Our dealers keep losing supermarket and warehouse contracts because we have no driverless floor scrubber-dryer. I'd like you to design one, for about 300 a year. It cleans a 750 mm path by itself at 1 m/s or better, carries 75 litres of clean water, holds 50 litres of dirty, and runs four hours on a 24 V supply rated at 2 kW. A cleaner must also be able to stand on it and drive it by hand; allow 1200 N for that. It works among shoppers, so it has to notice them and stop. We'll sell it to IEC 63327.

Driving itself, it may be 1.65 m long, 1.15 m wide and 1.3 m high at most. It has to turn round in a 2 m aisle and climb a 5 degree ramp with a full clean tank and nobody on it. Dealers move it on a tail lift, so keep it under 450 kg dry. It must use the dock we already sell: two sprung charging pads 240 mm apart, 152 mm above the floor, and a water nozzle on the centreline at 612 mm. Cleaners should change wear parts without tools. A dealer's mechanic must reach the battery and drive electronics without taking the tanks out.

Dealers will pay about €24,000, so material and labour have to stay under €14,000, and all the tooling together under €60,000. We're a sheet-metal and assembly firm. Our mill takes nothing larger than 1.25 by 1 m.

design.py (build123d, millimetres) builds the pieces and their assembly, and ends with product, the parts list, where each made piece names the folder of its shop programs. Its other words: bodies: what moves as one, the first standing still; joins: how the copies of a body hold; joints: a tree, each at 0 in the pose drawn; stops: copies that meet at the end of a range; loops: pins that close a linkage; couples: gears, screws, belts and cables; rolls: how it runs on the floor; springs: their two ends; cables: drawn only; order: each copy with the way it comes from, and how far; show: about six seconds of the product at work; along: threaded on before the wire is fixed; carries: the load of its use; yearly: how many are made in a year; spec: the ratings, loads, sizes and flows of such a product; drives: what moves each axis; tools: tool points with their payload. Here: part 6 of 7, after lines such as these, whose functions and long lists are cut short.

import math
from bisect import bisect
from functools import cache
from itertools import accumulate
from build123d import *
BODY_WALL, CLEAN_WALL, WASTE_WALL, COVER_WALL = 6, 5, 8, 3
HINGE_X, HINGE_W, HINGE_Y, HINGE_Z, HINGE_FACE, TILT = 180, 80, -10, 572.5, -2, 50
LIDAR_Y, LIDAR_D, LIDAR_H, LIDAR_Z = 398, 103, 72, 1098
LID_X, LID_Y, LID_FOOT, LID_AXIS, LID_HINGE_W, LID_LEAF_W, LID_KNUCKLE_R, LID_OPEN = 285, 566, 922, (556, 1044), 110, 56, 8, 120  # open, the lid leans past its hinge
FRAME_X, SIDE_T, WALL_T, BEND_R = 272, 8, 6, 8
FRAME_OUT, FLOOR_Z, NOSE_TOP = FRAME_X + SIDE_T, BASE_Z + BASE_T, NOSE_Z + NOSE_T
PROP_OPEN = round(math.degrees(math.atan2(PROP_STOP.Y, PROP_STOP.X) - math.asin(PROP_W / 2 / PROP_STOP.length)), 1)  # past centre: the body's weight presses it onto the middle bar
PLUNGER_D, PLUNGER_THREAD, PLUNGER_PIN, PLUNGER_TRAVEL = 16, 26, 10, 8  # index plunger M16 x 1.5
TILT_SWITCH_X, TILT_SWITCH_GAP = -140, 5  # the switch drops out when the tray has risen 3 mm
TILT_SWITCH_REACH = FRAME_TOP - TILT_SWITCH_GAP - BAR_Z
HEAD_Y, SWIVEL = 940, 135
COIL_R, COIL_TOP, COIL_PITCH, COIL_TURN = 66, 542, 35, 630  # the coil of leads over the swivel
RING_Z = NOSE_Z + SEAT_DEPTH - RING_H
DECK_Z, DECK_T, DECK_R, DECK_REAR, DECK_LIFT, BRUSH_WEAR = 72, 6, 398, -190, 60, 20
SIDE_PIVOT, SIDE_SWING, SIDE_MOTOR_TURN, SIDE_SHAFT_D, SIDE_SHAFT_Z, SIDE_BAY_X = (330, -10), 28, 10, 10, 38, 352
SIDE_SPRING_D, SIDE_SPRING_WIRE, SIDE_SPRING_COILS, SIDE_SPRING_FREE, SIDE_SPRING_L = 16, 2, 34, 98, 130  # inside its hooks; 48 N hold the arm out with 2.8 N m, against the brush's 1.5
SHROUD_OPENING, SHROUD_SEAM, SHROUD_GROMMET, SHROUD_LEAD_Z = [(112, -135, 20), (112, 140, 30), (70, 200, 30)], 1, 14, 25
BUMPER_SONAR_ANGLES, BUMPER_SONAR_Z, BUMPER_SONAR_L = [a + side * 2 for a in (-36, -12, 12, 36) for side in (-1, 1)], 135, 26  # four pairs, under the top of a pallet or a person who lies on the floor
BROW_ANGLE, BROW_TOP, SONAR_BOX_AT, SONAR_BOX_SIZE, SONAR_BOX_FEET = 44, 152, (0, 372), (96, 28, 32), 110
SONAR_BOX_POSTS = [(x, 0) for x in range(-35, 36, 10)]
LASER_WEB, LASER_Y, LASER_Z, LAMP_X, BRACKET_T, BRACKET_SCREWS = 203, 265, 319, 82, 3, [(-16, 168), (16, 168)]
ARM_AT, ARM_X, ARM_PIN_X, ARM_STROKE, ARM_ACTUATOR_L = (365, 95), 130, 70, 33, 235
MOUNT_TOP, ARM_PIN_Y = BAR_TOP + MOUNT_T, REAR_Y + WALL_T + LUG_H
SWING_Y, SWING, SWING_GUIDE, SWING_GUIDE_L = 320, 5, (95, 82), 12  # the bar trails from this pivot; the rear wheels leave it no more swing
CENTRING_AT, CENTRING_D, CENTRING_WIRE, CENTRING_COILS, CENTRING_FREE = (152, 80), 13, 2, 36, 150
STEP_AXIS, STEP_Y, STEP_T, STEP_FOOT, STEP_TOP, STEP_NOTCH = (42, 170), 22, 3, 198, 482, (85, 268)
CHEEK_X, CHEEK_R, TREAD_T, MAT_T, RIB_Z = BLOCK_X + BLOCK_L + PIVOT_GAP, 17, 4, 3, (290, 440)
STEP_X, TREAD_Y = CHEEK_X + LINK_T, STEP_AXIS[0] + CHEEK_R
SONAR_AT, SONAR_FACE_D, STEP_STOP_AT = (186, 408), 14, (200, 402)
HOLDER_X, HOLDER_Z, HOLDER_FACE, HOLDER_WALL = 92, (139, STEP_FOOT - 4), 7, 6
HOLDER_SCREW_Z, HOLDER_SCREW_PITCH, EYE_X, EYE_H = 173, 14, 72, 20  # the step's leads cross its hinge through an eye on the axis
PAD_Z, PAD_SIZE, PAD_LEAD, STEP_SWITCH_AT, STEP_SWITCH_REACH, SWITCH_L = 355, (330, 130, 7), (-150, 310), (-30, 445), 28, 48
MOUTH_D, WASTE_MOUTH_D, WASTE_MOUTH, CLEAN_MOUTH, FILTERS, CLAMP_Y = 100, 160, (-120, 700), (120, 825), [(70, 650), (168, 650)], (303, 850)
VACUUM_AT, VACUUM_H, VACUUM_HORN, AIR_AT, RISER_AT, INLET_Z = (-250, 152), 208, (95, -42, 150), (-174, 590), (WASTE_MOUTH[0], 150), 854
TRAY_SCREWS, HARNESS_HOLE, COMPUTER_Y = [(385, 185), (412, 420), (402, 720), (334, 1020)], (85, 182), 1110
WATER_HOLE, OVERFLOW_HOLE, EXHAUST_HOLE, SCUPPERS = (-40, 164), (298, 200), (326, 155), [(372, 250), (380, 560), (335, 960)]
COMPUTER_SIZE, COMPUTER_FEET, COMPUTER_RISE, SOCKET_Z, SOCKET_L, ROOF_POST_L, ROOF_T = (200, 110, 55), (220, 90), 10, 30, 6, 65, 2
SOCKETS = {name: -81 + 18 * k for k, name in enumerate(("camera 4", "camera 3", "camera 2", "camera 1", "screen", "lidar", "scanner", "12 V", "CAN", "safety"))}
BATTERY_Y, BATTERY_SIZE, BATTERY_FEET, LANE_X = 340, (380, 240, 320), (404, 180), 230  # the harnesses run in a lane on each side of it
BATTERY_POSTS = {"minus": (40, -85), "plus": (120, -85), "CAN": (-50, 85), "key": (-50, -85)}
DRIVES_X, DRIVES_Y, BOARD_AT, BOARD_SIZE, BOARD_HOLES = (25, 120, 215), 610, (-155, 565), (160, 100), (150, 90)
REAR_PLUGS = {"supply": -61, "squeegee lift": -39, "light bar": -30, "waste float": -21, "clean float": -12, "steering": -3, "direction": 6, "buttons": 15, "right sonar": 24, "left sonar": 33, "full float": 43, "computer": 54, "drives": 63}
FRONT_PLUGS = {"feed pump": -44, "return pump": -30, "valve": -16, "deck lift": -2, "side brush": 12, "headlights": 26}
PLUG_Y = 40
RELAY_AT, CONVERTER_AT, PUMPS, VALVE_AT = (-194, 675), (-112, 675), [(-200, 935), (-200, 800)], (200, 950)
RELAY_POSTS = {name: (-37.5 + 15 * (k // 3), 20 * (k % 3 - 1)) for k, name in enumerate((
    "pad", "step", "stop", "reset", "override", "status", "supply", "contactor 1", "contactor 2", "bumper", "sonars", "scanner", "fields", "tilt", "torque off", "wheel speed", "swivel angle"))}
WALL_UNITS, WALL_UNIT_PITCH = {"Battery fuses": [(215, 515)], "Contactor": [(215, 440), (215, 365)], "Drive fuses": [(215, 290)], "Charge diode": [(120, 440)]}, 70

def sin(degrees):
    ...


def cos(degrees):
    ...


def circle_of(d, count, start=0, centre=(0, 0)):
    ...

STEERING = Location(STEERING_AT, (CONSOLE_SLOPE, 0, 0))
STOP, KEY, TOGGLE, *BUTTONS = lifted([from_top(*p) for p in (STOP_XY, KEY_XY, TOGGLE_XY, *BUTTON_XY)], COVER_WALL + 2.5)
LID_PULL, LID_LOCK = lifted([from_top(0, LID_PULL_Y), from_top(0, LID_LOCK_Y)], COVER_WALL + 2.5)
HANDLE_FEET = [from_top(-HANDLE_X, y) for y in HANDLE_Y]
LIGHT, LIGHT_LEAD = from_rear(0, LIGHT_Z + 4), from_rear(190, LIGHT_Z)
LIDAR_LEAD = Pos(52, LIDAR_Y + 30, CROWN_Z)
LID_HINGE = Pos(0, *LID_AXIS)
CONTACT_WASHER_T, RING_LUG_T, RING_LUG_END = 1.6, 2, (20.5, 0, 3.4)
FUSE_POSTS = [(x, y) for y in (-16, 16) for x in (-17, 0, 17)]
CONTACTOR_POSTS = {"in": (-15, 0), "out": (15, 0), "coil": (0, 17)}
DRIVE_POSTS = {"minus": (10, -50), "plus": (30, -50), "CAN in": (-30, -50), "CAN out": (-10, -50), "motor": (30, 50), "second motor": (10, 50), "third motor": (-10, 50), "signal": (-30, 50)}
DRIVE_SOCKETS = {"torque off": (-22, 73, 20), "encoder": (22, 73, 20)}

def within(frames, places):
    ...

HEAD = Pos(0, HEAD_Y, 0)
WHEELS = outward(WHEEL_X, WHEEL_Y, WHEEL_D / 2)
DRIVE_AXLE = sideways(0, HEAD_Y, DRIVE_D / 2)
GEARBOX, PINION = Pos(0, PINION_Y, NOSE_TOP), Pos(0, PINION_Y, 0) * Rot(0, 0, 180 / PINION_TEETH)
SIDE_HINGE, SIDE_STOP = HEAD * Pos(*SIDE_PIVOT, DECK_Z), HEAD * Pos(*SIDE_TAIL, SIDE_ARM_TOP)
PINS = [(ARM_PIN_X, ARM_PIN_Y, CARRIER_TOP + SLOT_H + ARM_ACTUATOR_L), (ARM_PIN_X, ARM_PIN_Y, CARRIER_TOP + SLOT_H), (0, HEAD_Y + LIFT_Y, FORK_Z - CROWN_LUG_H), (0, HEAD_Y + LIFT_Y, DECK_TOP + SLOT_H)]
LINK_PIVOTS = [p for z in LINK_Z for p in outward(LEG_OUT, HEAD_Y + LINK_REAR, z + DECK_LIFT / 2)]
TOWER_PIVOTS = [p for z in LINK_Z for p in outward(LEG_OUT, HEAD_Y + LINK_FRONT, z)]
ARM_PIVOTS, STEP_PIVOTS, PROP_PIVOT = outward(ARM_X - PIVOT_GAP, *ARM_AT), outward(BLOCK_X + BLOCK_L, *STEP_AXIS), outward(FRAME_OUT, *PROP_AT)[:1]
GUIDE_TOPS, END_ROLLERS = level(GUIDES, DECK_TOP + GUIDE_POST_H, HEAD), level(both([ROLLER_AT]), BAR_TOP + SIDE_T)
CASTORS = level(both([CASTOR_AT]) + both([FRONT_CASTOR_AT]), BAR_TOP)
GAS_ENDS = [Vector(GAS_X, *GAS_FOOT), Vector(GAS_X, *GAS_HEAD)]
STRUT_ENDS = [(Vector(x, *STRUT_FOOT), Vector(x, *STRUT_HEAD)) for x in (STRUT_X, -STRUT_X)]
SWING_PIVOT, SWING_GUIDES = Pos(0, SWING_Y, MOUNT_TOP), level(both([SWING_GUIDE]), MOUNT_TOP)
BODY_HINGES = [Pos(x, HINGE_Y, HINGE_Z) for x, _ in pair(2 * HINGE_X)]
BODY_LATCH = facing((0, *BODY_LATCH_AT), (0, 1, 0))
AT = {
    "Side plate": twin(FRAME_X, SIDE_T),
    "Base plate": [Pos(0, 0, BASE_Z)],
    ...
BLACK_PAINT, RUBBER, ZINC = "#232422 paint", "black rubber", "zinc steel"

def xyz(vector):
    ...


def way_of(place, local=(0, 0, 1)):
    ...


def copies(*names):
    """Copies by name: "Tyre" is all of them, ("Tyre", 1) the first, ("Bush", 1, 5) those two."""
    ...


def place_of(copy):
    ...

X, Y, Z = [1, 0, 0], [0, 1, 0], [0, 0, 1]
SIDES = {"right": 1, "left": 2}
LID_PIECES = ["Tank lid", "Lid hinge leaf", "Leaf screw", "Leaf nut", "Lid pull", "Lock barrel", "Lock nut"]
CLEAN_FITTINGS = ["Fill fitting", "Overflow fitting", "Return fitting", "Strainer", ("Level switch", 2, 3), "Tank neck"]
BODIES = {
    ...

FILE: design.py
    **{f"end roller {n}": copies(("End roller", n)) for n in (1, 2)},
    **{f"castor {n}": copies(("Castor fork", n)) for n in range(1, 5)},
    **{f"castor wheel {n}": copies(("Castor wheel", n)) for n in range(1, 5)},
    "step": copies("Step panel", "Step cheek", "Step rib", "Step tread", "Step mat", "Presence pad", "Step bush", "Sonar", "Sonar face", "Rib grommet", "Spring head pin", "Spring sleeve"),
    "spring rod": copies("Gas spring rod"),
    "spring tube": copies("Gas spring tube"),
    **{f"strut {part} {n}": copies((f"Strut {part}", n)) for n in (1, 2) for part in ("rod", "tube")},
    "prop": copies("Prop rod", "Prop bush"),
    "lid": copies(*LID_PIECES),
    "lock": copies("Lock plug", "Lock cam", "Cam screw"),
    "latch": copies("Latch pin"),
    "key": copies("Key"),
    "steering wheel": copies("Steering wheel", "Encoder shaft", "Steering screw", "Steering knob", "Hub cap"),
}
NAMES = list(AT)
BODIES["body"] = [copy for copy in copies(*NAMES[NAMES.index("Hinge flap"):], ("Lanyard eye", 2)) if not any(copy in listed for listed in BODIES.values())]


def hinge(name, on, at, axis=None, moves=None, **more):
    point, axis = (at.position, axis or way_of(at)) if isinstance(at, Location) else (at, axis)
    return {"name": name, "type": "hinge", "on": on, "moves": moves or name, "at": xyz(point), "axis": axis, **more}


def slide(name, on, moves, at, axis, travel, **more):
    return {"name": name, "type": "slide", "on": on, "moves": moves, "at": xyz(at), "axis": xyz(axis), "range": travel, **more}


def tilted(point):
    axis = Pos(0, HINGE_Y, HINGE_Z)
    return (axis * Rot(TILT, 0, 0) * axis.inverse() * Pos(point)).position


UNLATCHED = {"latch": PLUNGER_TRAVEL}

JOINTS = [
    *(hinge(f"{side} wheel", "frame", WHEELS[n - 1], X) for side, n in SIDES.items()),
    hinge("swivel", "frame", HEAD * Pos(0, 0, RING_Z), moves="head", range=[-SWIVEL, SWIVEL]),
    hinge("pinion", "frame", GEARBOX),
    hinge("drive wheel", "head", DRIVE_AXLE),
    *(hinge(f"link {n}", "head", place, X) for n, place in enumerate(LINK_PIVOTS, 1)),
    hinge("deck", "link 1", TOWER_PIVOTS[0], X),
    hinge("deck actuator", "head", PINS[2], X),
    slide("deck lift", "deck actuator", "deck rod", PINS[3], Z, [-BRUSH_WEAR, DECK_LIFT]),  # below 0 as the bristles wear
    *(hinge(f"disc {n}", "deck", place) for n, place in enumerate(AT["Brush shaft"], 1)),
    hinge("side arm", "deck", SIDE_HINGE, range=[-SIDE_SWING, 0], holds_by="load"),  # what the brush meets swings it in, and its spring brings it back
    hinge("side brush", "side arm", AT["Side brush motor"][0]),
    *(hinge(f"guide roller {n}", "deck", place) for n, place in enumerate(GUIDE_TOPS, 1)),
    hinge("carrier", "frame", ARM_PIVOTS[0], X),
    hinge("squeegee", "carrier", SWING_PIVOT, range=[-SWING, SWING], holds_by="load"),  # the floor's drag swings it, and its springs bring it back
    hinge("squeegee actuator", "frame", PINS[0], X),
    slide("squeegee lift", "squeegee actuator", "squeegee rod", PINS[1], Z, [0, ARM_STROKE]),
    *(hinge(f"end roller {n}", "squeegee", place) for n, place in enumerate(END_ROLLERS, 1)),
    *(hinge(f"castor {n}", "squeegee", place) for n, place in enumerate(CASTORS, 1)),
    *(hinge(f"castor wheel {n}", f"castor {n}", place) for n, place in enumerate(AT["Castor wheel"], 1)),
    hinge("step", "frame", STEP_PIVOTS[0], X, range=[0, 90], holds_by=copies("Gas spring tube", "Gas spring rod")),
    hinge("spring rod", "frame", GAS_ENDS[0], X),
    slide("gas spring", "spring rod", "spring tube", GAS_ENDS[1], (GAS_ENDS[0] - GAS_ENDS[1]).normalized(), [0, 35]),
    hinge("tilt", "frame", BODY_HINGES[0], X, "body", range=[0, TILT], after=UNLATCHED, holds_by=copies(("Strut tube", 1), ("Strut rod", 1))),
    slide("latch", "body", "latch", BODY_LATCH.position, Y, [0, PLUNGER_TRAVEL], holds_by=copies("Latch barrel", "Latch pin")),
    *(joint for n, (foot, head) in enumerate(STRUT_ENDS, 1) for joint in (
        hinge(f"strut rod {n}", "frame", foot, X),
        slide(f"strut {n}", f"strut rod {n}", f"strut tube {n}", head, (head - foot).normalized(), [0, int((tilted(head) - foot).length - (head - foot).length)], after=UNLATCHED))),
    hinge("prop", "frame", PROP_PIVOT[0], X, range=[0, PROP_OPEN], after={"tilt": TILT}, holds_by="hand"),
    hinge("lid", "body", LID_HINGE, X, range=[0, LID_OPEN], after={"lock": 90}, holds_by="hand"),
    hinge("lock", "lid", LID_LOCK, range=[0, 90]),
    hinge("key", "body", KEY, range=[-90, 0]),  # the key also pulls out
    hinge("steering wheel", "body", STEERING),
]
LOOPS = [
    *({"between": [f"link {n}", "deck"], "at": xyz(TOWER_PIVOTS[n - 1].position), "axis": X} for n in (2, 3, 4)),
    {"between": ["deck rod", "deck"], "at": xyz(PINS[3]), "axis": X},  # a pin in a slot, taken at the slot's top, where it lifts
    {"between": ["squeegee rod", "carrier"], "at": xyz(PINS[1]), "axis": X},  # a pin in a slot, taken at the slot's top
    {"between": ["spring tube", "step"], "at": xyz(GAS_ENDS[1]), "axis": X},
    *({"between": [f"strut tube {n}", "body"], "at": xyz(head), "axis": X} for n, (_, head) in enumerate(STRUT_ENDS, 1)),
]
STOPS = [{"joint": joint, "at": at, "between": [a + "-1", b + "-1"]} for joint, at, a, b in [
    ("step", 0, "Step mat", "Step stop"), ("step", 90, "Step panel", "Hinge block"), ("tilt", 0, "Tank tray", "Side plate"), ("tilt", TILT, "Flap eye", "Hinge tongue"),
    ("squeegee", -SWING, "Swing guide", "Carrier plate"), ("squeegee", SWING, "Swing guide", "Carrier plate"), ("side arm", 0, "Side arm stop", "Deck plate"), ("side arm", -SIDE_SWING, "Side arm stop", "Deck plate"),
    ("prop", 0, "Prop rod", "Prop rest"), ("prop", PROP_OPEN, "Prop rod", "Middle bar"), ("lid", 0, "Tank lid", "Upper body"), ("lid", LID_OPEN, "Lid hinge leaf", "Lid hinge base")]]
SPRINGS = [
    *({"copy": f"Centring spring-{n}", "from": ["squeegee", [side * WALL_T / 2, *CENTRING_AT]], "to": ["carrier", [side * ARM_X, *CENTRING_AT]]} for n, side in ((1, 1), (2, -1))),
    *({"copy": "Side spring-1", "from": ["deck", xyz(place.position)], "to": ["side arm", xyz((place * Pos(0, 0, SIDE_SPRING_L)).position)]} for place in AT["Side spring"]),
]


def drive(joint, fixed, moving, rated, peak, speed, brake=False):
    return {"joint": joint, "by": copies(fixed, moving), "rated": rated, "peak": peak, "speed": speed, "brake": brake}


DRIVES = [
    drive("drive wheel", "Wheel drive stator", "Wheel drive hub", 72, 150, 504, True),  # 1.1 m/s
    drive("swivel", "Swivel gearbox", "Swivel shaft", 120, 240, 60, True),
    drive("deck lift", ("Actuator case", 2), ("Actuator rod", 2), 1500, 1500, 12, True),  # both actuators hold by a self-locking screw, not a brake
    drive("squeegee lift", ("Actuator case", 1), ("Actuator rod", 1), 1500, 1500, 12, True),
    *(drive(f"disc {n}", ("Brush motor", n), ("Brush shaft", n), 8, 16, 1620) for n in (1, 2, 3)),
    drive("side brush", "Side brush motor", "Side brush shaft", 1.5, 3, 600),
]


def join(kind, first, second):
    """Each copy of the longer list with its own one of the shorter."""
    a, b = copies(first), copies(second)
    count = max(len(a), len(b))
    return [[a[k * len(a) // count], b[k * len(b) // count], kind] for k in range(count)]


def joins(kind, host, *others):
    return [entry for other in others for entry in join(kind, other, host)]


JOINS = [
    *joins("weld", "Side plate", "Base plate", "Rear wall", "Bulkhead", "Nose plate", "Middle bar", "Front bar", "Flap holder", "Stub axle"),
    *joins("weld", "Base plate", "Ear rib", "Rear wall", "Bulkhead", "Arm lug", "Spring lug", "Stub axle"),
    *joins("weld", "Nose plate", "Bulkhead", "Gear guard", "Guard post"), *join("weld", "Actuator lug", "Rear wall"), *join("weld", "Latch hook", "Front bar"),
    *joins("weld", "Carrier plate", "Squeegee arm", ("Slotted lug", 1, 2)), *join("weld", "Centring lug", "Mount plate"), *join("weld", "Strap latch", "Rear strap"), *join("weld", "Skirt latch", "Skirt strap"),
    *joins("weld", "Tank tray", "Tray kerb", "Well kerb", "Tank stop", "Strut lug", "Latch lug"), *join("weld", "Well kerb", "Tray kerb"),
    *joins("weld", "Fork crown", "Fork leg", "Crown lug"),
    *joins("weld", "Deck plate", "Deck tower", "Shroud post", "Guide post", "Bumper band", ("Slotted lug", 3, 4)),
    *joins("weld", "Step panel", "Step cheek", "Step rib"), *joins("weld", "Step tread", "Step cheek", "Step rib"),
    *join("weld", "Hinge knuckle", "Hinge tongue"), *join("weld", "Flap eye", "Hinge flap"),
    *joins("weld", "Waste tank", "Air elbow", "Inlet elbow", "Drain elbow", "Waste strainer", ("Level switch", 1), "Waste neck"),  # the fittings of both tanks are spin welded
    *joins("weld", "Clean tank", *CLEAN_FITTINGS, "Fine filter", "Coarse filter"),
    *join("press", "Bearing outer ring", "Wheel rim"), *join("overmould", "Tyre", "Wheel rim"),
    *join("press", ("Link bush", 1, 2, 3, 4), "Lift link"), *join("press", ("Link bush", 5, 6, 7, 8), "Lift link"),
    *join("press", "Arm bush", "Squeegee arm"), *join("press", "Step bush", "Step cheek"), *join("press", "Prop bush", "Prop rod"), *join("press", "Swing bush", "Carrier plate"), *join("press", "Side arm bush", "Side arm"),
    *join("press", "Blade peg", "Squeegee bar"), *join("press", "Skirt peg", "Bumper band"), *join("press", "Lidar dowel", "Lidar post"),
    *joins("press", "Upper body", "Skin insert", "Floor insert", "Tee nut"), *join("press", "Handle insert", "Grab handle"),  # the inserts are melted in with a hot tip
    *join("snap", "Hose clip", "Upper body"), *join("press", "Flap eye", "Hinge pin"),
    *join("snap", "Float cage", "Air elbow"), *join("press", "Hose cap", "Drain hose"), *join("rests", "Debris basket", "Waste neck"),
    *join("clamp", "Hose clamp", "Drain hose"), *join("press", "Drain hose", "Drain elbow"), *join("snap", "Drain hose", "Hose clip"),
    *joins("snap", "Tank tray", "Tray grommet", "Hose grommet", "Harness sleeve", "Hose sleeve"), *join("snap", "Floor grommet", "Base plate"), *join("snap", "Rib grommet", ("Step rib", 1)),
    *join("snap", "Crown grommet", "Fork crown"), *join("snap", "Bracket grommet", "Laser bracket"), *join("snap", ("Shroud grommet", 1, 2), "Right shroud"), *join("snap", ("Shroud grommet", 3), "Left shroud"),
    *join("glue", "Hub magnet", "Brush hub"), *join("magnet", "Hub magnet", "Disc block"),  # the magnets pull on a steel ring moulded into each disc
    *join("glue", "Bumper tube", "Bumper band"), *joins("glue", "Step tread", "Step mat", "Presence pad"), *joins("glue", "Squeegee bar", "End plug", "Bubble level"),
    *joins("glue", "Console", "Screen", "Light bar"), *join("glue", "Lid pull", "Tank lid"), *join("glue", "Hub cap", "Steering wheel"),  # double-sided foam tape, which seals and can be cut through
]


def put(way, travel, *names, **more):
    return {"put": [*(n for n in names if isinstance(n, str) and n[0] == "@"), *copies(*(n for n in names if n[0][0] != "@"))], "from": xyz(way), "travel": travel, **more}


def first(*names):
    return {"put": copies(*names)}


def axially(*names, travel=45, way=(0, 0, 1)):
    """Each copy along its own axis; those that come the same way share a step."""
    steps = {}
    for copy in copies(*names):
        steps.setdefault(tuple(way_of(place_of(copy), way)), []).append(copy)
    return [{"put": listed, "from": list(along), "travel": travel} for along, listed in steps.items()]


def group(name, *steps):
    return {"group": name, "steps": list(steps)}


def by_path(name, *moves):
    return {"put": [name] if isinstance(name, str) and name[0] == "@" else copies(name), "path": [list(move) for move in moves]}


def side_way(n):
    return (1 if n % 2 else -1, 0, 0)


BELOW, BEHIND, LEFT, BACK = (0, 0, -1), (0, -1, 0), (-1, 0, 0), (0, 0, -1)
DECK_STEPS = [
    first("Deck plate"), put(Z, 250, "Deck tower", "Shroud post", "Guide post", ("Slotted lug", 3, 4)), put(Y, 450, "Bumper band"), put(Y, 450, "Splash skirt"), *axially("Skirt peg"),
    group("skirt strap", first("Skirt strap"), put(LEFT, 60, "Skirt latch")), put(Y, 450, "@skirt strap"), *axially("Skirt stud"),
    put(Y, 450, "Bumper tube"), put(Z, 250, "Manifold", "Bumper switch", "Sonar box", "Nozzle"), *axially("Deck unit screw", travel=250), *axially("Bumper sonar"),
    group("side arm", first("Side arm"), *axially("Side arm bush", travel=20), put(Z, 60, "Side brush motor", "Side brush shaft"), *axially("Side motor screw")), put(BELOW, 120, "@side arm"), *axially("Side arm pivot"),
    put(BEHIND, 200, ("Thrust washer", 5)), put(Z, 250, "Side spring"), put(Z, 250, "Side arm stop", "Side spring anchor"),
    put(BELOW, 80, "Side brush"), *axially("Side brush screw", travel=130), put(Z, 180, "Guide roller"), put(Z, 180, ("Roller washer", 3, 4, 5, 6)), put(Z, 180, "Guide roller pin"),
]
BRUSH_STEPS = [
    put(Z, 350, "Brush motor", "Brush shaft"), *axially("Motor screw", travel=350),
    *(step for n in (1, 2, 3) for step in (group(f"hub {n}", first(("Brush hub", n)), put(BELOW, 30, ("Hub magnet", 2 * n - 1, 2 * n))), put(BELOW, 90, f"@hub {n}"))),
    put(BELOW, 60, "Hub washer"), put(BELOW, 80, "Hub screw"), put(BELOW, 60, "Disc block", "Disc bristles"),
]
HEAD_STEPS = [
    first("Fork crown"), put(BELOW, 320, "Fork leg", "Crown lug"), put(BELOW, 320, "Crown grommet"), put(BELOW, 260, "Wheel drive stator", "Wheel drive hub", "Drive tyre"), put(BELOW, 180, "Stator shim"), *axially("Stator screw"),
    put(Y, 70, ("Actuator case", 2), ("Actuator rod", 2), ("Rod bush", 2)), *axially(("Actuator pin", 3), travel=100), *axially(("Actuator nut", 3), travel=100), group("deck", *DECK_STEPS), put(BELOW, 320, "@deck"),
    *(step for n in range(1, 5) for step in (group(f"link {n}", first(("Lift link", n)), *axially(("Link bush", n, n + 4), travel=20)), put(side_way(n), 40, f"@link {n}"))),
    *axially("Link pivot", "Tower pivot", travel=35),
    by_path(("Actuator pin", 4), (-48, 0, 0), (0, 0, 230), (0, 300, 0)), by_path(("Actuator nut", 4), (20, 0, 0), (0, 0, 130), (0, 300, 0)), *BRUSH_STEPS,
    group("right shroud", first("Right shroud"), *axially(("Shroud grommet", 1, 2), travel=20)), put(Z, 330, "@right shroud"),
    group("left shroud", first("Left shroud"), *axially(("Shroud grommet", 3), travel=20)), put(Z, 330, "@left shroud"), put(Z, 160, "Shroud screw"),
    put(Z, 50, "Gear disc"), put(Z, 50, "Swivel gear"),
    group("scanner", first("Laser bracket"), *axially("Bracket grommet", travel=20), put(Z, 120, "Laser scanner", "Headlight"), *axially("Scanner screw", "Headlight screw")), put(Z, 140, "@scanner"), put(Z, 70, "Bracket screw"),
]
CARRIER_STEPS = [
    first("Mount plate"), put(Z, 40, "Centring lug"), put(BELOW, 40, *((name, 3, 4) for name in ("Castor stem", "Castor fork", "Castor wheel"))), put(Z, 60, "Castor nut", ("Thrust washer", 1, 2)),
    group("arms", first("Carrier plate"), put(Z, 70, "Squeegee arm", ("Slotted lug", 1, 2)), *axially("Arm bush", "Swing bush", travel=20)), put(Z, 60, "@arms"),
    put(Z, 60, ("Thrust washer", 3, 4)), put(Z, 80, "Swing pivot", "Swing guide"), put(Z, 60, "Centring spring"), put(X, 380, "Centring rod"), *axially("Centring nut", travel=90),
]
BAR_STEPS = [
    first("Squeegee bar"), put(BELOW, 60, "End plug"), *axially("Blade peg"), put(BEHIND, 160, "Rear blade"), put(Y, 160, "Front blade"), put(Y, 160, "Front strap"),
    group("strap", first("Rear strap"), put(BEHIND, 160, "Strap latch")), put(BEHIND, 160, "@strap"), *axially("Blade knob", "Strap stud"),
    put(Z, 50, "Outrigger", "Suction port", "Bubble level"), *axially("Outrigger screw", "Port screw", travel=60), put(BELOW, 90, *((name, 1, 2) for name in ("Castor stem", "Castor fork", "Castor wheel"))),
    put(Z, 50, "Castor knob", "End roller"), put(Z, 50, ("Roller washer", 1, 2)), put(Z, 60, "End roller pin"),
]
STEP_STEPS = [
    first("Step panel"), put(Y, 40, "Step cheek"), put(Y, 40, "Step rib"), put(Y, 40, "Step tread"), put(Y, 40, "Step mat", "Presence pad"), *axially("Step bush", travel=20), *axially("Sonar", "Sonar face", "Rib grommet"),
]
BLOCK_STEPS = [step for side, n in SIDES.items() for step in (
    group(f"{side} contact", first(("Dock contact", n)), *axially(("Contact screw", n, n + 2)), *axially(("Contact nut", n))),
    group(f"{side} block", first(("Hinge block", n)), put(side_way(n + 1), 30, f"{side.title()} contact holder"), *axially(("Holder screw", n, n + 2), travel=100), put(BEHIND, 40, f"@{side} contact"),
          *axially(("Contact washer", n, n + 2)), *axially(("Ring lug", n)), *axially(("Contact lock nut", n, n + 2))), put(Z, 450, f"@{side} block"))]
WASTE_STEPS = [
    first("Waste tank"), *axially("Inlet elbow", "Waste strainer", travel=520), *axially("Air elbow", "Drain elbow", ("Level switch", 1), "Waste neck", travel=100),
    {"put": copies("Float cage", "Float ball"), "path": [[0, 0, -20], [0, WASTE_MOUTH[1] - AIR_AT[1], 0], [WASTE_MOUTH[0] - AIR_AT[0], 0, 0], [0, 0, 240]]},
    put(Z, 220, "Debris basket"), put(Z, 60, "Waste cap"),
]
CLEAN_STEPS = [
    first("Clean tank"), *axially(*CLEAN_FITTINGS, travel=100), put(Z, 240, "Fine filter", "Coarse filter"), put(Z, 60, "Clean cap", "Filter lid"),
]
TANK_STEPS = [
    first("Tank tray"), put(Z, 50, "Tray kerb", "Tank stop"), put(Z, 70, "Well kerb"), put(BELOW, 60, "Strut lug", "Latch lug"),
    put(Z, 70, "Vacuum motor", "Computer foot", "Tray grommet", "Hose grommet", "Harness sleeve", "Hose sleeve"), put(Z, 60, "Computer"), put(Z, 80, "Roof post"), put(Z, 90, "Computer roof"), *axially("Vacuum screw", "Computer screw", travel=230),
    put(BELOW, 50, ("Lanyard eye", 2)), *axially("Lanyard bolt", travel=70), *axially("Lanyard nut", travel=230),
    group("waste tank", *WASTE_STEPS), put(Z, 340, "@waste tank"), group("clean tank", *CLEAN_STEPS), put(Z, 400, "@clean tank"),
    put(Z, 70, "Tank clamp"), put(Z, 400, "Tie rod"), *axially("Tie rod nut", travel=120),
]
CONSOLE_STEPS = [
    first("Console"), *axially("Screen", "Screen glass", "Light bar", "Stop button", "Key switch", "Key", "Push button", "Direction switch", travel=120), *axially("Stop contacts", "Key contacts", "Switch nut", travel=200),
    *axially("Steering encoder", "Encoder shaft", travel=200, way=BACK), *axially("Encoder nut", travel=70), *axially("Steering wheel", travel=70), *axially("Steering screw", "Steering knob", "Hub cap", travel=70),
]
LID_STEPS = [
    first("Tank lid"), put(Z, 100, "Lid hinge leaf"), *axially("Leaf screw", "Lid pull", "Lock barrel", "Lock plug", travel=120), *axially("Leaf nut", "Lock nut", travel=150),
]
BODY_STEPS = [
    first("Upper body"), *axially("Skin insert", "Floor insert", "Filler port", travel=60), by_path("Tee nut", (0, 120, 0), (0, 0, -100)), *axially("Filler nut", travel=60),
    group("handle", first("Grab handle"), *axially("Handle insert")), put(way_of(HANDLE_FEET[0]), 150, "@handle"), *axially("Handle washer"), *axially("Handle screw"),
    put(Z, 60, "Lid hinge base"), *axially("Hinge base screw"), group("lid", *LID_STEPS), put(way_of(LID_PULL), 200, "@lid"), *axially("Lid pin", travel=150), *axially("Lid pin nut", travel=15), *axially("Lock cam", way=BACK), *axially("Cam screw"),
    group("tanks", *TANK_STEPS), put(BELOW, 400, "@tanks"), *axially("Tray screw", travel=70),
    *axially("Hose clip", travel=90, way=X), group("hose", first("Drain hose"), put(Y, 40, "Hose clamp"), put(X, 40, "Hose cap")), put(BEHIND, 320, "@hose"),
    *(step for name, ns, way in (("Right cover", (1,), X), ("Left cover", (2,), LEFT), ("Nose cover", (3, 4), Y)) for step in (
        group(name, first(name), *(step for n in ns for step in (*axially(("Camera", n), travel=60, way=BACK), *axially(("Camera screw", 2 * n - 1, 2 * n))))), put(way, 260, "@" + name))),
    group("lidar", first("Lidar post"), put(Z, 30, "Lidar dowel"), put(Z, 30, "Lidar", "Lidar window", "Lidar cap"), *axially("Lidar screw", travel=80)), put(Z, 60, "@lidar"), put(Z, 150, "Post screw", "Pedestal standoff"),
    group("console", *CONSOLE_STEPS), put(Z, 330, "@console"), *axially("Cover screw"), put(Z, 150, "Lidar pedestal"), put(Z, 80, "Pedestal screw"),
]
ORDER = [
    first("Base plate"), put(Z, 50, "Rear wall", "Spring lug"), put(Y, 380, "Actuator lug"), put(Z, 450, "Bulkhead"), put(BELOW, 60, "Arm lug", "Ear rib"), put(X, 50, ("Side plate", 1)), put(LEFT, 50, ("Side plate", 2)),
    put(Z, 150, "Nose plate"), put(BELOW, 380, ("Gear guard", 1)), put(BELOW, 380, ("Gear guard", 2)), put(BELOW, 380, "Guard post"), put(Z, 40, "Middle bar", "Front bar"), put(Z, 40, "Latch hook"),
    put(X, 170, ("Flap holder", 1), ("Stub axle", 1)), put(LEFT, 170, ("Flap holder", 2), ("Stub axle", 2)),
    put(Z, 450, "Floor grommet"), group("prop", first("Prop rod"), *axially("Prop bush", travel=20)), *axially("Prop rest", travel=170), put(X, 170, "@prop"), *axially("Prop pivot", travel=170),
    put(LEFT, 170, ("Lanyard eye", 1)), *axially("Lanyard screw", travel=170),
    put(Z, 200, "Swivel gearbox", "Swivel servo", "Swivel shaft"), *axially("Gearbox screw", travel=420), put(BELOW, 360, "Pinion"), put(BELOW, 360, "Pinion washer"), put(BELOW, 360, "Pinion screw"),
    put(BELOW, 360, "Guard floor"), put(BELOW, 360, "Guard screw"),
    put(BELOW, 400, "Swivel inner ring", "Swivel outer ring"), put(BELOW, 400, "Outer ring screw"), group("head", *HEAD_STEPS), put(BELOW, 450, "@head"), put(Z, 220, "Inner ring screw"),
    put((0, sin(18), cos(18)), 560, ("Actuator case", 1), ("Actuator rod", 1), ("Rod bush", 1), turn={"at": [ARM_PIN_X, ARM_PIN_Y, FLOOR_Z], "axis": X, "angle": -18}),
    group("carrier", *CARRIER_STEPS), put(BELOW, 130, "@carrier"), *axially("Arm pivot", travel=320),
    by_path(("Actuator pin", 1), (-48, 0, 0), (0, 60, 0), (0, 0, 300)), by_path(("Actuator nut", 1), (20, 0, 0), (0, 60, 0), (0, 0, 300)),
    by_path(("Actuator pin", 2), (-48, 0, 0), (0, -200, 0)), by_path(("Actuator nut", 2), (20, 0, 0), (0, -200, 0)),
    put(X, 300, "Gas spring rod", "Gas spring tube"), *axially("Spring foot pin"), *BLOCK_STEPS, *axially("Block screw", travel=160),
    group("step", *STEP_STEPS), put(BEHIND, 120, "@step"), *axially("Step pivot", travel=200), put(BEHIND, 90, "Spring sleeve"), *axially("Spring head pin", travel=200),
    *axially(*WALL_UNITS, travel=70), *axially("Wall unit screw", travel=70), put(Z, 150, "Motor drive", "Safety relay", "Converter", "Standoff", "Pump", "Water valve"), *axially("Shelf unit screw", "Pump screw", travel=150),
    put(Z, 150, "Control board"), put(Z, 150, "Board screw"), put(Z, 150, "Electronics cover"), put(Z, 150, "Box screw"), by_path("Tilt switch", (0, 0, -25), (0, 120, 0)),
    put(Z, 520, "Lower shell"), put(Z, 30, "Shell screw"), put(BEHIND, 140, "Wall spigot"), by_path("Riser elbow", (0, 60, 0), (0, 0, 450)), put(BEHIND, 120, "Hose hood"), by_path("Hood screw", (0, 100, 0), (0, 0, 400)),
    by_path("Hood nut", (0, -15, 0), (0, 0, -80), (0, -200, 0)), by_path("Step stop", (0, 130, 0), (0, 0, 300)), by_path("Step switch", (0, 130, 0), (0, 0, 300)),
    put(Z, 450, "Strut rod", "Strut tube"), by_path("Strut sleeve", (0, 30, 0), (0, 0, 450)), *axially("Strut foot pin"),
    put(Z, 460, "Battery"), put(Z, 460, "Battery screw"), put(BELOW, 150, "Splash flap"), *axially("Flap screw"),
    *(step for side, n in SIDES.items() for step in (
        group(f"{side} wheel", first(("Wheel rim", n)), {**first(("Tyre", n)), "in_place": "poured"},  # pressed and cured on the rim in a mould
              put(side_way(n + 1), 40, ("Bearing inner ring", 2 * n - 1), ("Bearing outer ring", 2 * n - 1)), put(side_way(n), 60, ("Bearing spacer", n)),
              put(side_way(n), 50, ("Bearing inner ring", 2 * n), ("Bearing outer ring", 2 * n))), put(side_way(n), 200, f"@{side} wheel"))),
    *axially("Axle washer", travel=150), *axially("Axle screw", travel=170),
    *(step for n in (1, 2) for step in (
        group(f"flap {n}", first(("Hinge flap", n)), put(BEHIND, 30, ("Flap eye", 2 * n - 1, 2 * n))),
        group(f"hinge {n}", first(("Hinge tongue", n)), put(BEHIND, 30, ("Hinge knuckle", n)), put(BEHIND, 40, f"@flap {n}"), put(X, 100, ("Hinge pin", n))), put(Z, 40, f"@hinge {n}"))),
    put(Z, 60, "Tongue screw"), group("body", *BODY_STEPS), put(Z, 150, "@body"), *axially("Flap bolt"), put(Y, 170, "Latch barrel", "Latch pin"),
    *(by_path(("Strut head pin", n), (60 * side_way(n)[0], 0, 0), (0, 50, 0), (0, 0, -600)) for n in (1, 2)),  # the struts are strapped at their shut length until they are pinned
    group("squeegee", *BAR_STEPS), put(BEHIND, 250, "@squeegee"), by_path("Star knob", (0, 0, 20), (0, -100, 0)),
]


def ways_along(points):
    """The direction of a smooth line at each of its points."""
    steps = [(b - a).normalized() for a, b in zip(points, points[1:])]
    return [(a + b).normalized() for a, b in zip([steps[0], *steps], [*steps, steps[-1]])]


def carried(runs):
    """Each run is a body and the points that it carries."""
    return zip(*((body, Vector(p)) for body, *listed in runs for p in listed))


def lead(d, *runs, finish=RUBBER):
    """A cable or hose; a point close to an end only gives the direction there."""
    bodies, points = carried(runs)
    ends, last = [(points[1] - points[0]), (points[-1] - points[-2])], len(points) - 1
    kept = [k for k in range(last + 1) if not any(k == near and end.length < 15 for near, end in zip((1, last - 1), ends))]
    ways = [ends[0].normalized(), *ways_along([points[k] for k in kept])[1:-1], ends[1].normalized()]
    return {"d": d, "finish": finish, "through": [[bodies[k], xyz(points[k]), xyz(way)] for k, way in zip(kept, ways)]}


def strand(harness, u, v):
    """The runs of the lead that lies u beside and v above the middle of a harness."""
    bodies, points = carried(harness)
    side, runs = (points[1] - points[0]).cross(Vector(Z)), []
    for body, p, way in zip(bodies, points, ways_along(points)):
        side = (side - way * side.dot(way)).normalized()
        runs.append((body, p + side * u + side.cross(way) * v))
    return runs


def seat(k, pitch=2.8):
    """Where the k-th thin lead lies in a round harness."""
    return pitch * math.sqrt(k + 0.5) * cos(137.5 * k), pitch * math.sqrt(k + 0.5) * sin(137.5 * k)


def from_unit(name, number, at, way=Z, by=10):
    """A terminal of a unit, and a point straight out from it."""
    place = AT[name][number - 1] * Pos(*at)
    return [place.position, (place * Pos(*(by * v for v in way))).position]


def to_unit(*terminal, **more):
    return from_unit(*terminal, **more)[::-1]


def fuse_post(box, post):
    return from_unit(box, 1, (*FUSE_POSTS[FUSES[box].index(post)], 36))


def contactor_post(number, post):
    return from_unit("Contactor", number, (*CONTACTOR_POSTS[post], 60))


def battery_post(post):
    return from_unit("Battery", 1, (*BATTERY_POSTS[post], BATTERY_SIZE[2] + 12))


def drive_post(number, post):
    return from_unit("Motor drive", number, (*DRIVE_POSTS[post], 46))


def relay_post(post):
    """Out from the safety relay, and back over the control board or out at the front of the cover."""
    u, v = RELAY_POSTS[post]
    x, y = RELAY_AT[0] + u + v / 4, RELAY_AT[1] + v
    onward = [(x, y + 16, 498), (x + 14, 735, 499)] if u > 0 else [(x, y - 16, 496), (x, y - 36, 497), (x, 510, 497)]
    return [*from_unit("Safety relay", 1, (u, v, 32)), *onward]


def converter_post(x):
    return [*from_unit("Converter", 1, (x, 0, 28)), *((CONVERTER_AT[0] + x, y, z) for y, z in ((CONVERTER_AT[1] - 20, 496), (CONVERTER_AT[1] - 45, 497), (510, 497)))]


def board_plug(plug, aside=0):
    """Out from a connector along the control board's rear or front edge, to that end of the cover."""
    x, y = (FRONT_PLUGS[plug] + aside, PLUG_Y) if plug in FRONT_PLUGS else (REAR_PLUGS[plug] + aside, -PLUG_Y)
    onward = [(BOARD_AT[0] + x, 635, 490), (BOARD_AT[0] + x, 735, 492)] if y > 0 else [(BOARD_AT[0] + x, 508, 486)]
    return [*from_unit("Control board", 1, (x, y, 10)), *onward]


def socket(name):
    """Over the computer's roof, and round a drip loop into one of its sockets."""
    x = SOCKETS[name]
    return [*((x, COMPUTER_Y + y, z) for y, z in ((30, 682), (82, 664), (101, 636), (82, 614))), *to_unit("Computer", 1, (x, COMPUTER_SIZE[1] / 2 + SOCKET_L, SOCKET_Z), (0, cos(15), -sin(15)))]


def on_head(*points):
    return [(x, HEAD_Y + y, z) for x, y, z in points]


def through_shroud(number):
    """Outward through one of the shroud's grommets."""
    return from_unit("Shroud grommet", number, (0, 0, -18), by=16) + from_unit("Shroud grommet", number, (0, 0, 8))[:1]


def behind_bumper(number):
    """From one of the bumper's sonars, in a lane of its own, to the sonar box."""
    angle, (x, y) = BUMPER_SONAR_ANGLES[number - 1], SONAR_BOX_POSTS[number - 1]
    side = math.copysign(1, angle)
    r, post = DECK_R - 32 - 0.4 * abs(x), side * (40 - abs(x))
    lane = [(side * r * sin(a), r * cos(a), BUMPER_SONAR_Z) for a in range(abs(angle) - 1, 7, -4)]
    return [*from_unit("Bumper sonar", number, (0, 0, -BUMPER_SONAR_L), BACK, 5), *on_head(*lane, (post + side * 6, SONAR_BOX_AT[1] - 4, BUMPER_SONAR_Z - 6)), *to_unit("Sonar box", 1, (post, y, SONAR_BOX_SIZE[2] + 4), by=5)]


def through_eye(side, aside):
    """Along the step's axis through a holder's eye, and up between panel and tread: the lead keeps its length as the step folds."""
    y, z = STEP_AXIS[0] + aside, STEP_AXIS[1] + 1
    return [("frame", (side * 38, y + 12, z - 18), (side * 54, y, z), (side * (EYE_X - 2), y, z)), ("step", (side * (HOLDER_X - 5), y, z + 20), (side * (HOLDER_X + 8), y, z + 58))]


def coil_point(turn, r, z):
    return r * cos(turn), HEAD_Y + r * sin(turn), z


def to_computer(name):
    """Along the top of the tanks, to one of the computer's sockets."""
    return [*strand(OVER_TANKS, *seat(list(SOCKETS).index(name) - 2, 3.6)), ("body", *socket(name))]


# Harnesses, by their middle lines; they are tied to the plates with clips
# Those to the body hang in a loop behind the battery: tilted, the tray's holes rise 145 and draw up the slack
TRUNK = [("frame", (-LANE_X, 455, 492), (-LANE_X, 420, 492), (-LANE_X, 260, 492), (-215, 206, 465), (-165, 198, 370), (-60, 198, 310), (45, 192, 360), (*HARNESS_HOLE, 470)),
         ("body", (*HARNESS_HOLE, 555), (*HARNESS_HOLE, 620))]
WATER = [("frame", (-180, 700, 530), (-LANE_X, 560, 528), (-LANE_X, 440, 524), (-LANE_X, 300, 524), (-LANE_X + 2, 260, 522), (-205, 208, 505), (-165, 200, 435), (-105, 198, 395), (-52, 184, 440), (*WATER_HOLE, 510)),
         ("body", (*WATER_HOLE, 555), (*WATER_HOLE, 600))]
POWER = [("frame", (LANE_X, 225, 330), (LANE_X, 290, 400), (LANE_X, 370, 490), (LANE_X, 440, 525))]
SUPPLY = [("frame", (LANE_X, 235, 425), (LANE_X, 300, 480), (LANE_X, 370, 535), (LANE_X, 440, 556), (195, 488, 553), (110, 490, 490), (20, 490, 475), (-50, 488, 478))]
TAIL = [("frame", (-LANE_X, 455, 466), (-LANE_X, 400, 450), (-LANE_X, 270, 330), (-205, 205, 250), (-140, 192, 180), (-90, 150, 166), (-ARM_PIN_X, ARM_PIN_Y + 4, 146), (-ARM_PIN_X, ARM_PIN_Y - 3, 126))]
OVER_TANKS = [("body", (0, 470, 928), (0, 700, 922), (-18, 850, 924), (-26, 930, 912), (-30, 990, 865), (-30, 1055, 770))]
# The leads to the head lie loose in a coil, which winds from radius 84 to 54 as the head swivels, so that they bend and don't twist; it is drawn standing with the frame
COIL = [("frame", (COIL_R + 8, HEAD_Y - 75, COIL_TOP + 4), *(coil_point(turn, COIL_R, COIL_TOP - COIL_PITCH * turn / 360) for turn in range(0, COIL_TURN + 1, 45)),
         *(coil_point(COIL_TURN + turn, r, z) for turn, r, z in ((37, 58, 481), (75, 44, 474), (111, 32, 457), (140, 21, 437), (178, 5, 405)))), ("head", *on_head((0, 0, 385), (0, 0, 368)))]
COIL_SEATS = {"wheel": (-10, 2), "wheel brake": (0, -3), "brush 1": (7, 0), "brush 2": (8, -9), "brush 3": (-2, -12), "water": (1, 10), "deck lift": (-7, 12), "side brush": (-12, -7),
              "bumper": (14, 4), "lamp 1": (-9, -11), "lamp 2": (-7, -6), "scanner data": (11, 8), "scanner": (13, -4), "fields": (9, 13), "sonars": (-12, 11)}
POWER_SEATS, WATER_SEATS = [(u, v) for v in (-15, -5, 5, 16) for u in (-5, 5)], circle_of(14, 3)


def down_coil(name):
    return strand(COIL, *COIL_SEATS[name])


LIVE, HOSE = "#b02020 rubber", "#8fa6b8 rubber"
MOTOR_LEAD = ((0, -56, 105), BEHIND)
FUSES = {"Battery fuses": ["plus", "converter", "main", "charge", "minus", "relay"], "Drive fuses": ["minus", "board", "drive 3", "plus", "drive 1", "drive 2"]}
# Rails
#   24 V battery: the key works its remote on-off. Battery fuses: 200 A to the contactors (50 mm2, 14 across), 10 A to the converter, 3 A to the safety relay and its sensors,
#     60 A from the dock contacts (10 mm2), through an ideal diode that keeps them dead.
#   24 V power, 129 A with every motor at its rating and 190 A at their peaks, losses included, but held to 83 A in all by the control board: behind two contactors in series. Drive fuses, each drive on 16 mm2 (9 across):
#     80 A, drive 1: wheel motor, 36 A and 69 A peak, on 3 x 6 mm2 (13 across); its brake and encoder on a lead of their own.
#     80 A, drive 2: swivel servo, 20 A, on 3 x 4 mm2 (12 across), brake and encoder likewise; vacuum motor, 21 A, on 2 x 4 mm2 (11 across).
#     80 A, drive 3: the outer two brush motors on one channel, the middle one on the other, each 13 A and 24 A peak, on 2 x 2.5 mm2 (9 across). The drives' current limits guard the motor leads.
#     20 A, control board: both actuators, side brush, pumps, valve, headlights and light bar; inputs from two buttons, travel lever, steering sensor, sonars and three floats.
#       The waste float stops the vacuum; the clean tank's upper float stops the return pump and the dock's water. CAN runs in one line: computer, board, drives 1, 2, 3, battery.
#   12 V, 10 A, from the converter, stays on: computer, which feeds lidar, screen and cameras, each from a socket of its own.
#   Leads to motors and small units are sheathed cables with all their cores, drawn as one; heavy leads end in ring lugs under boots
# Safety relay
#   Emergency stop: it drops both contactors, so that all motors stop and the brakes fall in, when the stop button or the tilt switch opens, or when a speed below is passed.
#     It watches the contactors' mirror contacts, and closes again only on the first push button.
#   Protective stop: a broken field, the bumper's air switch, or a step that is down with nobody on its pad takes only the wheel's torque off and sets its brake. Swivel,
#     control board and the rider's controls stay live. The machine goes on by itself once the field for its speed is clear; after the bumper it may only back away.
#   From the wheel's speed and the swivel's angle it selects the scanner's field and the range of the bumper's sonars, which watch the floor under the scanner's plane:
#     1.1 m/s, swivel within 30 degrees: 1.04 m before the bumper; it stops in 0.7 m.
#     0.6 m/s, swivel within 45 degrees: 0.4 m, and it stops in 0.25 m; with a rider 0.75 m and 0.62 m.
#     0.3 m/s, swivel within 90 degrees: 0.15 m, and it stops in 0.09 m; with a rider 0.25 m and 0.18 m. The turn into the next lane, at 60 degrees, is made so.
#     Past 45 degrees there is a field for each 15 degrees, cut back 80 mm from the machine's own shell, and the sonars that face the shell are muted.
#     Each of the bumper's sonars has a lead to the sonar box on the deck; one lead up the swivel carries the box's supply, range and two outputs.
#   The fourth push button, while it is held, lets the rider creep out of a protective stop; with nobody on the step it frees the wheel's brake, torque off, for pushing.
#   A rider stands behind the rear wheels and unloads the driven one. While the pad is pressed the speed is held to 0.6 m/s, and the lift carries 30 of the deck's 45 kg:
#     The fields hold without that help: their stops are on the brake alone, at a friction of 0.3, after 0.15 s.
CABLES = [
    lead(14, ("frame", *battery_post("plus"), (135, 235, 525), (180, 185, 535), *fuse_post("Battery fuses", "plus")[::-1]), finish=LIVE),
    lead(14, ("frame", *fuse_post("Battery fuses", "main"), (228, 186, 519), (216, 204, 485), (205, 190, 453), *contactor_post(1, "in")[::-1]), finish=LIVE),
    lead(14, ("frame", *contactor_post(1, "out"), (225, 186, 429), (215, 198, 402), (205, 186, 376), *contactor_post(2, "in")[::-1]), finish=LIVE),
    lead(14, ("frame", *contactor_post(2, "out"), (224, 190, 352), (211, 204, 320), (201, 186, 286), *fuse_post("Drive fuses", "plus")[::-1]), finish=LIVE),
    lead(14, ("frame", *battery_post("minus"), (48, 246, 510), (80, 220, 527), (110, 200, 495), (125, 202, 400), (160, 200, 330), (190, 175, 308), *fuse_post("Drive fuses", "minus")[::-1])),
    lead(5, ("frame", *battery_post("minus"), (60, 235, 498), (180, 180, 500), *fuse_post("Battery fuses", "minus")[::-1])),
    lead(7, ("frame", *fuse_post("Battery fuses", "charge"), (185, 165, 490), (148, 165, 452), *to_unit("Charge diode", 1, (15, 0, 36))), finish=LIVE),
    *(lead(9, ("frame", *fuse_post("Drive fuses", post), (215 + 12 * k, 175, 300 + 4 * n - 20 * k)), *strand(POWER, *POWER_SEATS[2 * n - 2 + k]),
           ("frame", ((2 * LANE_X + x) / 3, 492 + 10 * k, 510 + 10 * n), ((LANE_X + 7 * x) / 8, 532, 524 + 5 * n), *drive_post(n, pole)[::-1]), finish=finish)
      for n in (1, 2, 3) for k, post, pole, finish in ((0, "minus", "minus", RUBBER), (1, f"drive {n}", "plus", LIVE)) for x in [DRIVES_X[n - 1] + DRIVE_POSTS[pole][0]]),

    *(lead(d, ("frame", *start, (250, 195, z)), *strand(SUPPLY, *seat(k, 3.2)), ("frame", (end[-1][0] + 22, 490, 488), *end[::-1]), finish=finish) for k, (d, start, z, end, finish) in enumerate((
        (5, fuse_post("Drive fuses", "board"), 350, board_plug("supply", -2.5), LIVE), (5, fuse_post("Drive fuses", "minus"), 340, board_plug("supply", 2.5), RUBBER),
        (4, fuse_post("Battery fuses", "relay"), 470, relay_post("supply"), RUBBER),
        (6, fuse_post("Battery fuses", "converter"), 480, converter_post(-15), RUBBER),
        (5, contactor_post(1, "coil"), 418, relay_post("contactor 1"), RUBBER), (5, contactor_post(2, "coil"), 370, relay_post("contactor 2"), RUBBER)))),
    # CAN
    lead(4, ("frame", *board_plug("drives"), (-70, 492, 495), (-35, 510, 515), (-12, 545, 520), *drive_post(1, "CAN in")[::-1])),
    *(lead(4, ("frame", *drive_post(n, "CAN out"), (DRIVES_X[n - 1] + 5, 575, 522), (DRIVES_X[n] - 45, 575, 522), *drive_post(n + 1, "CAN in")[::-1])) for n in (1, 2)),
    lead(4, ("frame", *drive_post(3, "CAN out"), (185, 545, 550), (40, 490, 550), (-40, 440, 505), *battery_post("CAN")[::-1])),
    # on the nose plate
    lead(12, ("frame", *drive_post(2, "motor"), (160, 662, 526), (205, 680, 545), (212, 705, 518), (188, 722, 502), *to_unit("Swivel servo", 1, (-45, 0, 130), LEFT))),
    lead(7, ("frame", *drive_post(2, "signal"), (102, 678, 524), (130, 712, 510), *to_unit("Swivel servo", 1, (-45, 0, 90), LEFT))),
    *(lead(4, ("frame", *board_plug(plug), *points)) for plug, points in (
        ("return pump", [(-185, 745, 492)]), ("feed pump", [(-232, 742, 494), (-245, 790, 494), (-243, 858, 494), (-215, 870, 494), (-210, 880, 494)]),
        ("valve", [(-140, 745, 520), (-70, 765, 556), (100, 800, 560), (190, 915, 548), *to_unit("Water valve", 1, (0, 0, 62))]))),
    *(lead(4, ("frame", *relay_post(post), (-118, 752 - 4 * k, 488), (-85, 738, 466 + 5 * k), (-58, 731, 463 + 5 * k), (x - 22, 712 + 5 * k, 466), *to_unit("Motor drive", n, DRIVE_SOCKETS[plug], Y)))
      for k, (post, n, plug) in enumerate((("torque off", 1, "torque off"), ("wheel speed", 1, "encoder"), ("swivel angle", 2, "encoder"))) for x in [DRIVES_X[n - 1] + DRIVE_SOCKETS[plug][0]]),
    lead(4, ("frame", *relay_post("tilt"), (-148, 775, 476), (-138, 820, 464), (-138, 900, 462), (-138, 990, 464), (TILT_SWITCH_X, 1028, 484), *to_unit("Tilt switch", 1, (0, 0, SWITCH_L - TILT_SWITCH_REACH)))),
    # to the head
    *(lead(d, ("frame", *drive_post(1, post), (x, 695, 540), (x / 4 + 55, 790, z)), *down_coil(name), ("head", *on_head((side * 20, 3, 315), (side * 54, 0, 250), (side * 54, 0, 215), (side * 54, 0, 201))))
      for d, post, x, z, name, side in ((13, "motor", 62, 542, "wheel", 1), (7, "signal", 20, 554, "wheel brake", -1))),
    *(lead(9, ("frame", *drive_post(3, post), (DRIVES_X[2] + DRIVE_POSTS[post][0] - 15, 692, 540), (90 + 12 * n, 800, 546)), *down_coil(f"brush {n}"), ("head", *on_head(head)), ("deck", *on_head(*deck), *to_unit("Brush motor", n, *MOTOR_LEAD)))
      for n, post, head, deck in ((1, "third motor", (-12, -32, 325), [(-58, -116, 265), (-75, -124, 215), (-150, -100, 190), (-235, -30, 183)]), (2, "motor", (-14, 18, 320), [(-50, 128, 270), (-46, 165, 215), (-20, 180, 186)]),
                                  (3, "second motor", (6, -32, 325), [(58, -116, 265), (75, -124, 215), (150, -100, 190), (235, -30, 183)]))),
    lead(5, ("frame", *board_plug("deck lift"), (-125, 765, 525), (-60, 795, 556), (40, 820, 557)), *down_coil("deck lift"), ("head", *on_head((10, 32, 342), (32, 90, 335))), ("deck actuator", *to_unit("Actuator case", 2, (38, 21, 32), Y))),
    lead(5, ("frame", *board_plug("side brush"), (-115, 760, 525), (-60, 785, 556), (35, 808, 556)), *down_coil("side brush"), ("head", *on_head((-2, -22, 332))),
         ("deck", *on_head((35, -122, 270), (45, -124, 215), (130, -122, 160), (215, -50, 130), (285, 6, 110)), *through_shroud(2), *on_head((371, 21, 98))),
         ("side arm", *to_unit("Side brush motor", 1, (0, 108, 21), Y))),
    lead(4, ("frame", *relay_post("bumper"), (-145, 760, 530), (-60, 803, 556), (28, 822, 556)), *down_coil("bumper"), ("head", *on_head((12, -36, 335))),
         ("deck", *on_head((15, -116, 275), (25, -118, 225), (105, -116, 205), (140, -70, 170)), *to_unit("Bumper switch", 1, (0, -11, 40)))),
    *(lead(4, ("frame", *board_plug("headlights", side), (-105, 755, 525), (-60, 776 + 2 * side, 556), (38, 800 + 2 * side, 556)), *down_coil(f"lamp {n}"),
           ("head", *on_head((-14, 28, 346), (-30, 150, 364), (-26, 182, 362), (3 * side, 204, 360), (side * 25, 217, 358), (side * 65, 222, 355), (side * LAMP_X, LASER_Y - 22, 355)))) for n, side in ((1, -1), (2, 1))),
    *(lead(5, *start, ("frame", (-60, 815 + 3 * side, 556), (25, 832 + 3 * side, 556)), *down_coil(name),
           ("head", *on_head((2, 20, 338), (-30 + 3 * side, 150, 354), (-25 + 3 * side, 183, 352), (4 * side, 204, 350), (6 * side, LASER_Y - 40, 350)))) for name, side, start in (
        ("scanner", -1, [("frame", *relay_post("scanner"), (-135, 770, 530))]),
        ("scanner data", 1, [*((body, *points[::-1]) for body, *points in to_computer("scanner")[::-1]), ("body", (50, 270, 928), (80, 195, 860)), *strand(TRUNK, *seat(0))[::-1], ("frame", (-210, 490, 508), (-140, 560, 520), (-110, 740, 535))]))),
    lead(4, ("frame", *relay_post("fields"), (-130, 775, 532), (-60, 824, 556), (22, 841, 556)), *down_coil("fields"), ("head", *on_head((-4, 22, 334), (-30, 150, 349), (-24, 181, 347), (0, 204, 345), (0, LASER_Y - 40, 342)))),
    lead(4, ("frame", *relay_post("sonars"), (-140, 765, 530), (-60, 808, 556), (26, 826, 560)), *down_coil("sonars"), ("head", *on_head((-22, 14, 324))),
         ("deck", *on_head((-59, 124, 272), (-58, 166, 218), (-66, 225, 160), (-62, 285, 112)), *through_shroud(3), *to_unit("Sonar box", 1, (-37.5, -SONAR_BOX_SIZE[1] / 2, SHROUD_LEAD_Z + 1), BEHIND, 2))),
    *(lead(2.5, ("deck", *behind_bumper(n + 1))) for n in range(len(BUMPER_SONAR_ANGLES))),
    # to the tail
    lead(5, ("frame", *board_plug("squeegee lift")), *strand(TAIL, *seat(4))[:4], ("frame", (-60, 205, 260), (40, 200, 295), (100, 180, 304)), ("squeegee actuator", *to_unit("Actuator case", 1, (38, -21, 32), BEHIND))),
    lead(4, ("frame", *relay_post("step")), *strand(TAIL, *seat(3))[:2], ("frame", (-LANE_X, 260, 445), (-200, 182, 470), (-70, 180, 475), (-32, 150, 448), *to_unit("Step switch", 1, (0, 0, SWITCH_L - STEP_SWITCH_REACH)))),
    lead(4, ("frame", *relay_post("pad")), *strand(TAIL, *seat(2)), ("frame", (-66, 96, 120), (-46, 76, 128)), *through_eye(-1, 2.5),
         ("step", (-160, 44, 252), (-SONAR_AT[0] + 3, 44, 276), (-SONAR_AT[0] + 2, 43, 298), (-165, 38, 311), (PAD_LEAD[0], 50, PAD_LEAD[1]), (PAD_LEAD[0], TREAD_Y + TREAD_T, PAD_LEAD[1]))),
    *(lead(4, ("frame", *board_plug(plug)), *strand(TAIL, *seat(k)), ("frame", *under), *through_eye(side, -2.5),
           ("step", (side * 160, 40, 250), (side * (SONAR_AT[0] - 2), 40, 274), (side * SONAR_AT[0], 40, 292), (side * SONAR_AT[0], 42, 320), (side * (SONAR_AT[0] - 14), 55, 392), (side * SONAR_AT[0], STEP_Y + 29, SONAR_AT[1])))
      for k, side, plug, under in ((0, 1, "right sonar", [(-45, 102, 121), (10, 90, 123), (34, 72, 130)]), (1, -1, "left sonar", [(-70, 94, 120), (-50, 72, 128)]))),
    *(lead(7, ("frame", *start, (-ARM_PIN_X + 20, 165 - 5 * side, 166), (-ARM_PIN_X + 7, ARM_PIN_Y + 3 - 4 * side, 148), (-ARM_PIN_X + 7, ARM_PIN_Y - 4 * side, 126), *under,
               (side * 52, 62, 134), (side * 64, 40, 148), *to_unit("Ring lug", n, RING_LUG_END, X)), finish=finish) for n, side, finish, start, under in (
        (1, 1, LIVE, [*from_unit("Charge diode", 1, (-15, 0, 36)), (95, 172, 410), (40, 185, 240)], [(-40, 108, 114), (30, 92, 120)]),
        (2, -1, RUBBER, [*fuse_post("Drive fuses", "minus"), (170, 175, 280), (60, 192, 200)], [(-58, 102, 113)]))),
    # to the upper body
    lead(11, ("frame", *drive_post(2, "second motor"), (140, 630, 542), (205, 520, 548)), *strand(POWER, *POWER_SEATS[6])[::-1], ("frame", (195, 212, 300), (130, 210, 310), (75, 190, 400)),
         ("body", (64, 182, 555), (64, 182, 620), (35, 195, 680), (-110, 196, 690), (-165, 165, 660), (VACUUM_AT[0] + 45, VACUUM_AT[1], 655))),
    *(lead(d, ("frame", *start), *strand(TRUNK, *seat(k)), ("body", (78 + 5 * k, 192, 860), (48 + 6 * k, 270, 928)), *to_computer(name)) for k, d, name, start in (
        (1, 6, "12 V", [*converter_post(15), (-125, 488, 497)]), (2, 4, "CAN", board_plug("computer")), (3, 4, "safety", relay_post("status")))),
    *(lead(4, ("frame", *start), *strand(TRUNK, *seat(k)), ("body", *points, *to_unit(name, n, at, way))) for k, (start, points, name, n, at, way) in enumerate((
        (relay_post("stop"), [(75, 195, 870), (20, 250, 930), (-120, 325, 950)], "Stop contacts", 1, (0, 0, 42), Z),
        ([*battery_post("key"), (-65, 265, 497), (-190, 400, 505), (-205, 470, 497)], [(70, 188, 870), (10, 225, 925), (-150, 262, 935)], "Key contacts", 1, (0, 0, 42), Z),
        (relay_post("reset"), [(70, 180, 870), (0, 205, 925), (-150, 228, 940)], "Push button", 1, (0, 0, -22), BACK),
        *((board_plug("buttons", 4 * n - 10), [(70, 186 - 5 * n, 870), (0, 215 - 10 * n, 920), (-150, 255 - 25 * n, 928)], "Push button", n, (0, 0, -22), BACK) for n in (2, 3)),
        (relay_post("override"), [(66, 192, 870), (10, 238, 928), (-125, 288, 950)], "Push button", 4, (0, 0, -22), BACK),
        (board_plug("direction"), [(105, 195, 870), (150, 300, 940)], "Direction switch", 1, (0, 0, -26), BACK),
        (board_plug("steering"), [(120, 185, 830), (200, 212, 905)], "Steering encoder", 1, (0, 0, -45), BACK),
        (board_plug("waste float"), [(72, 200, 870), (20, 280, 935), (-42, 560, 942)], "Level switch", 1, (0, 0, 14), Z),
        (board_plug("clean float"), [(120, 175, 680), (200, 175, 650)], "Level switch", 2, (0, 0, 14), Z),
        (board_plug("full float"), [(92, 200, 870), (70, 280, 938), (42, 525, 942)], "Level switch", 3, (0, 0, 14), Z)), 4)),
    lead(4, ("frame", *board_plug("light bar")), *strand(TRUNK, *seat(15)), ("body", (140, 150, 830), *(p.position for p in within([LIGHT_LEAD], [Pos(0, 0, -25), Pos(0, 0, COVER_WALL)])))),
    lead(6, ("body", (45, LIDAR_Y + 26, LIDAR_Z + 6), *(p.position for p in within([LIDAR_LEAD], [Pos(0, 0, 50), Pos(0, 0, 15), Pos(0, 0, -25)])), (15, 430, 945)), *to_computer("lidar")),
    lead(5, ("body", *from_unit("Screen", 1, (0, 20, -20), BACK), (0, 300, 955), (0, 400, 932)), *to_computer("screen")),
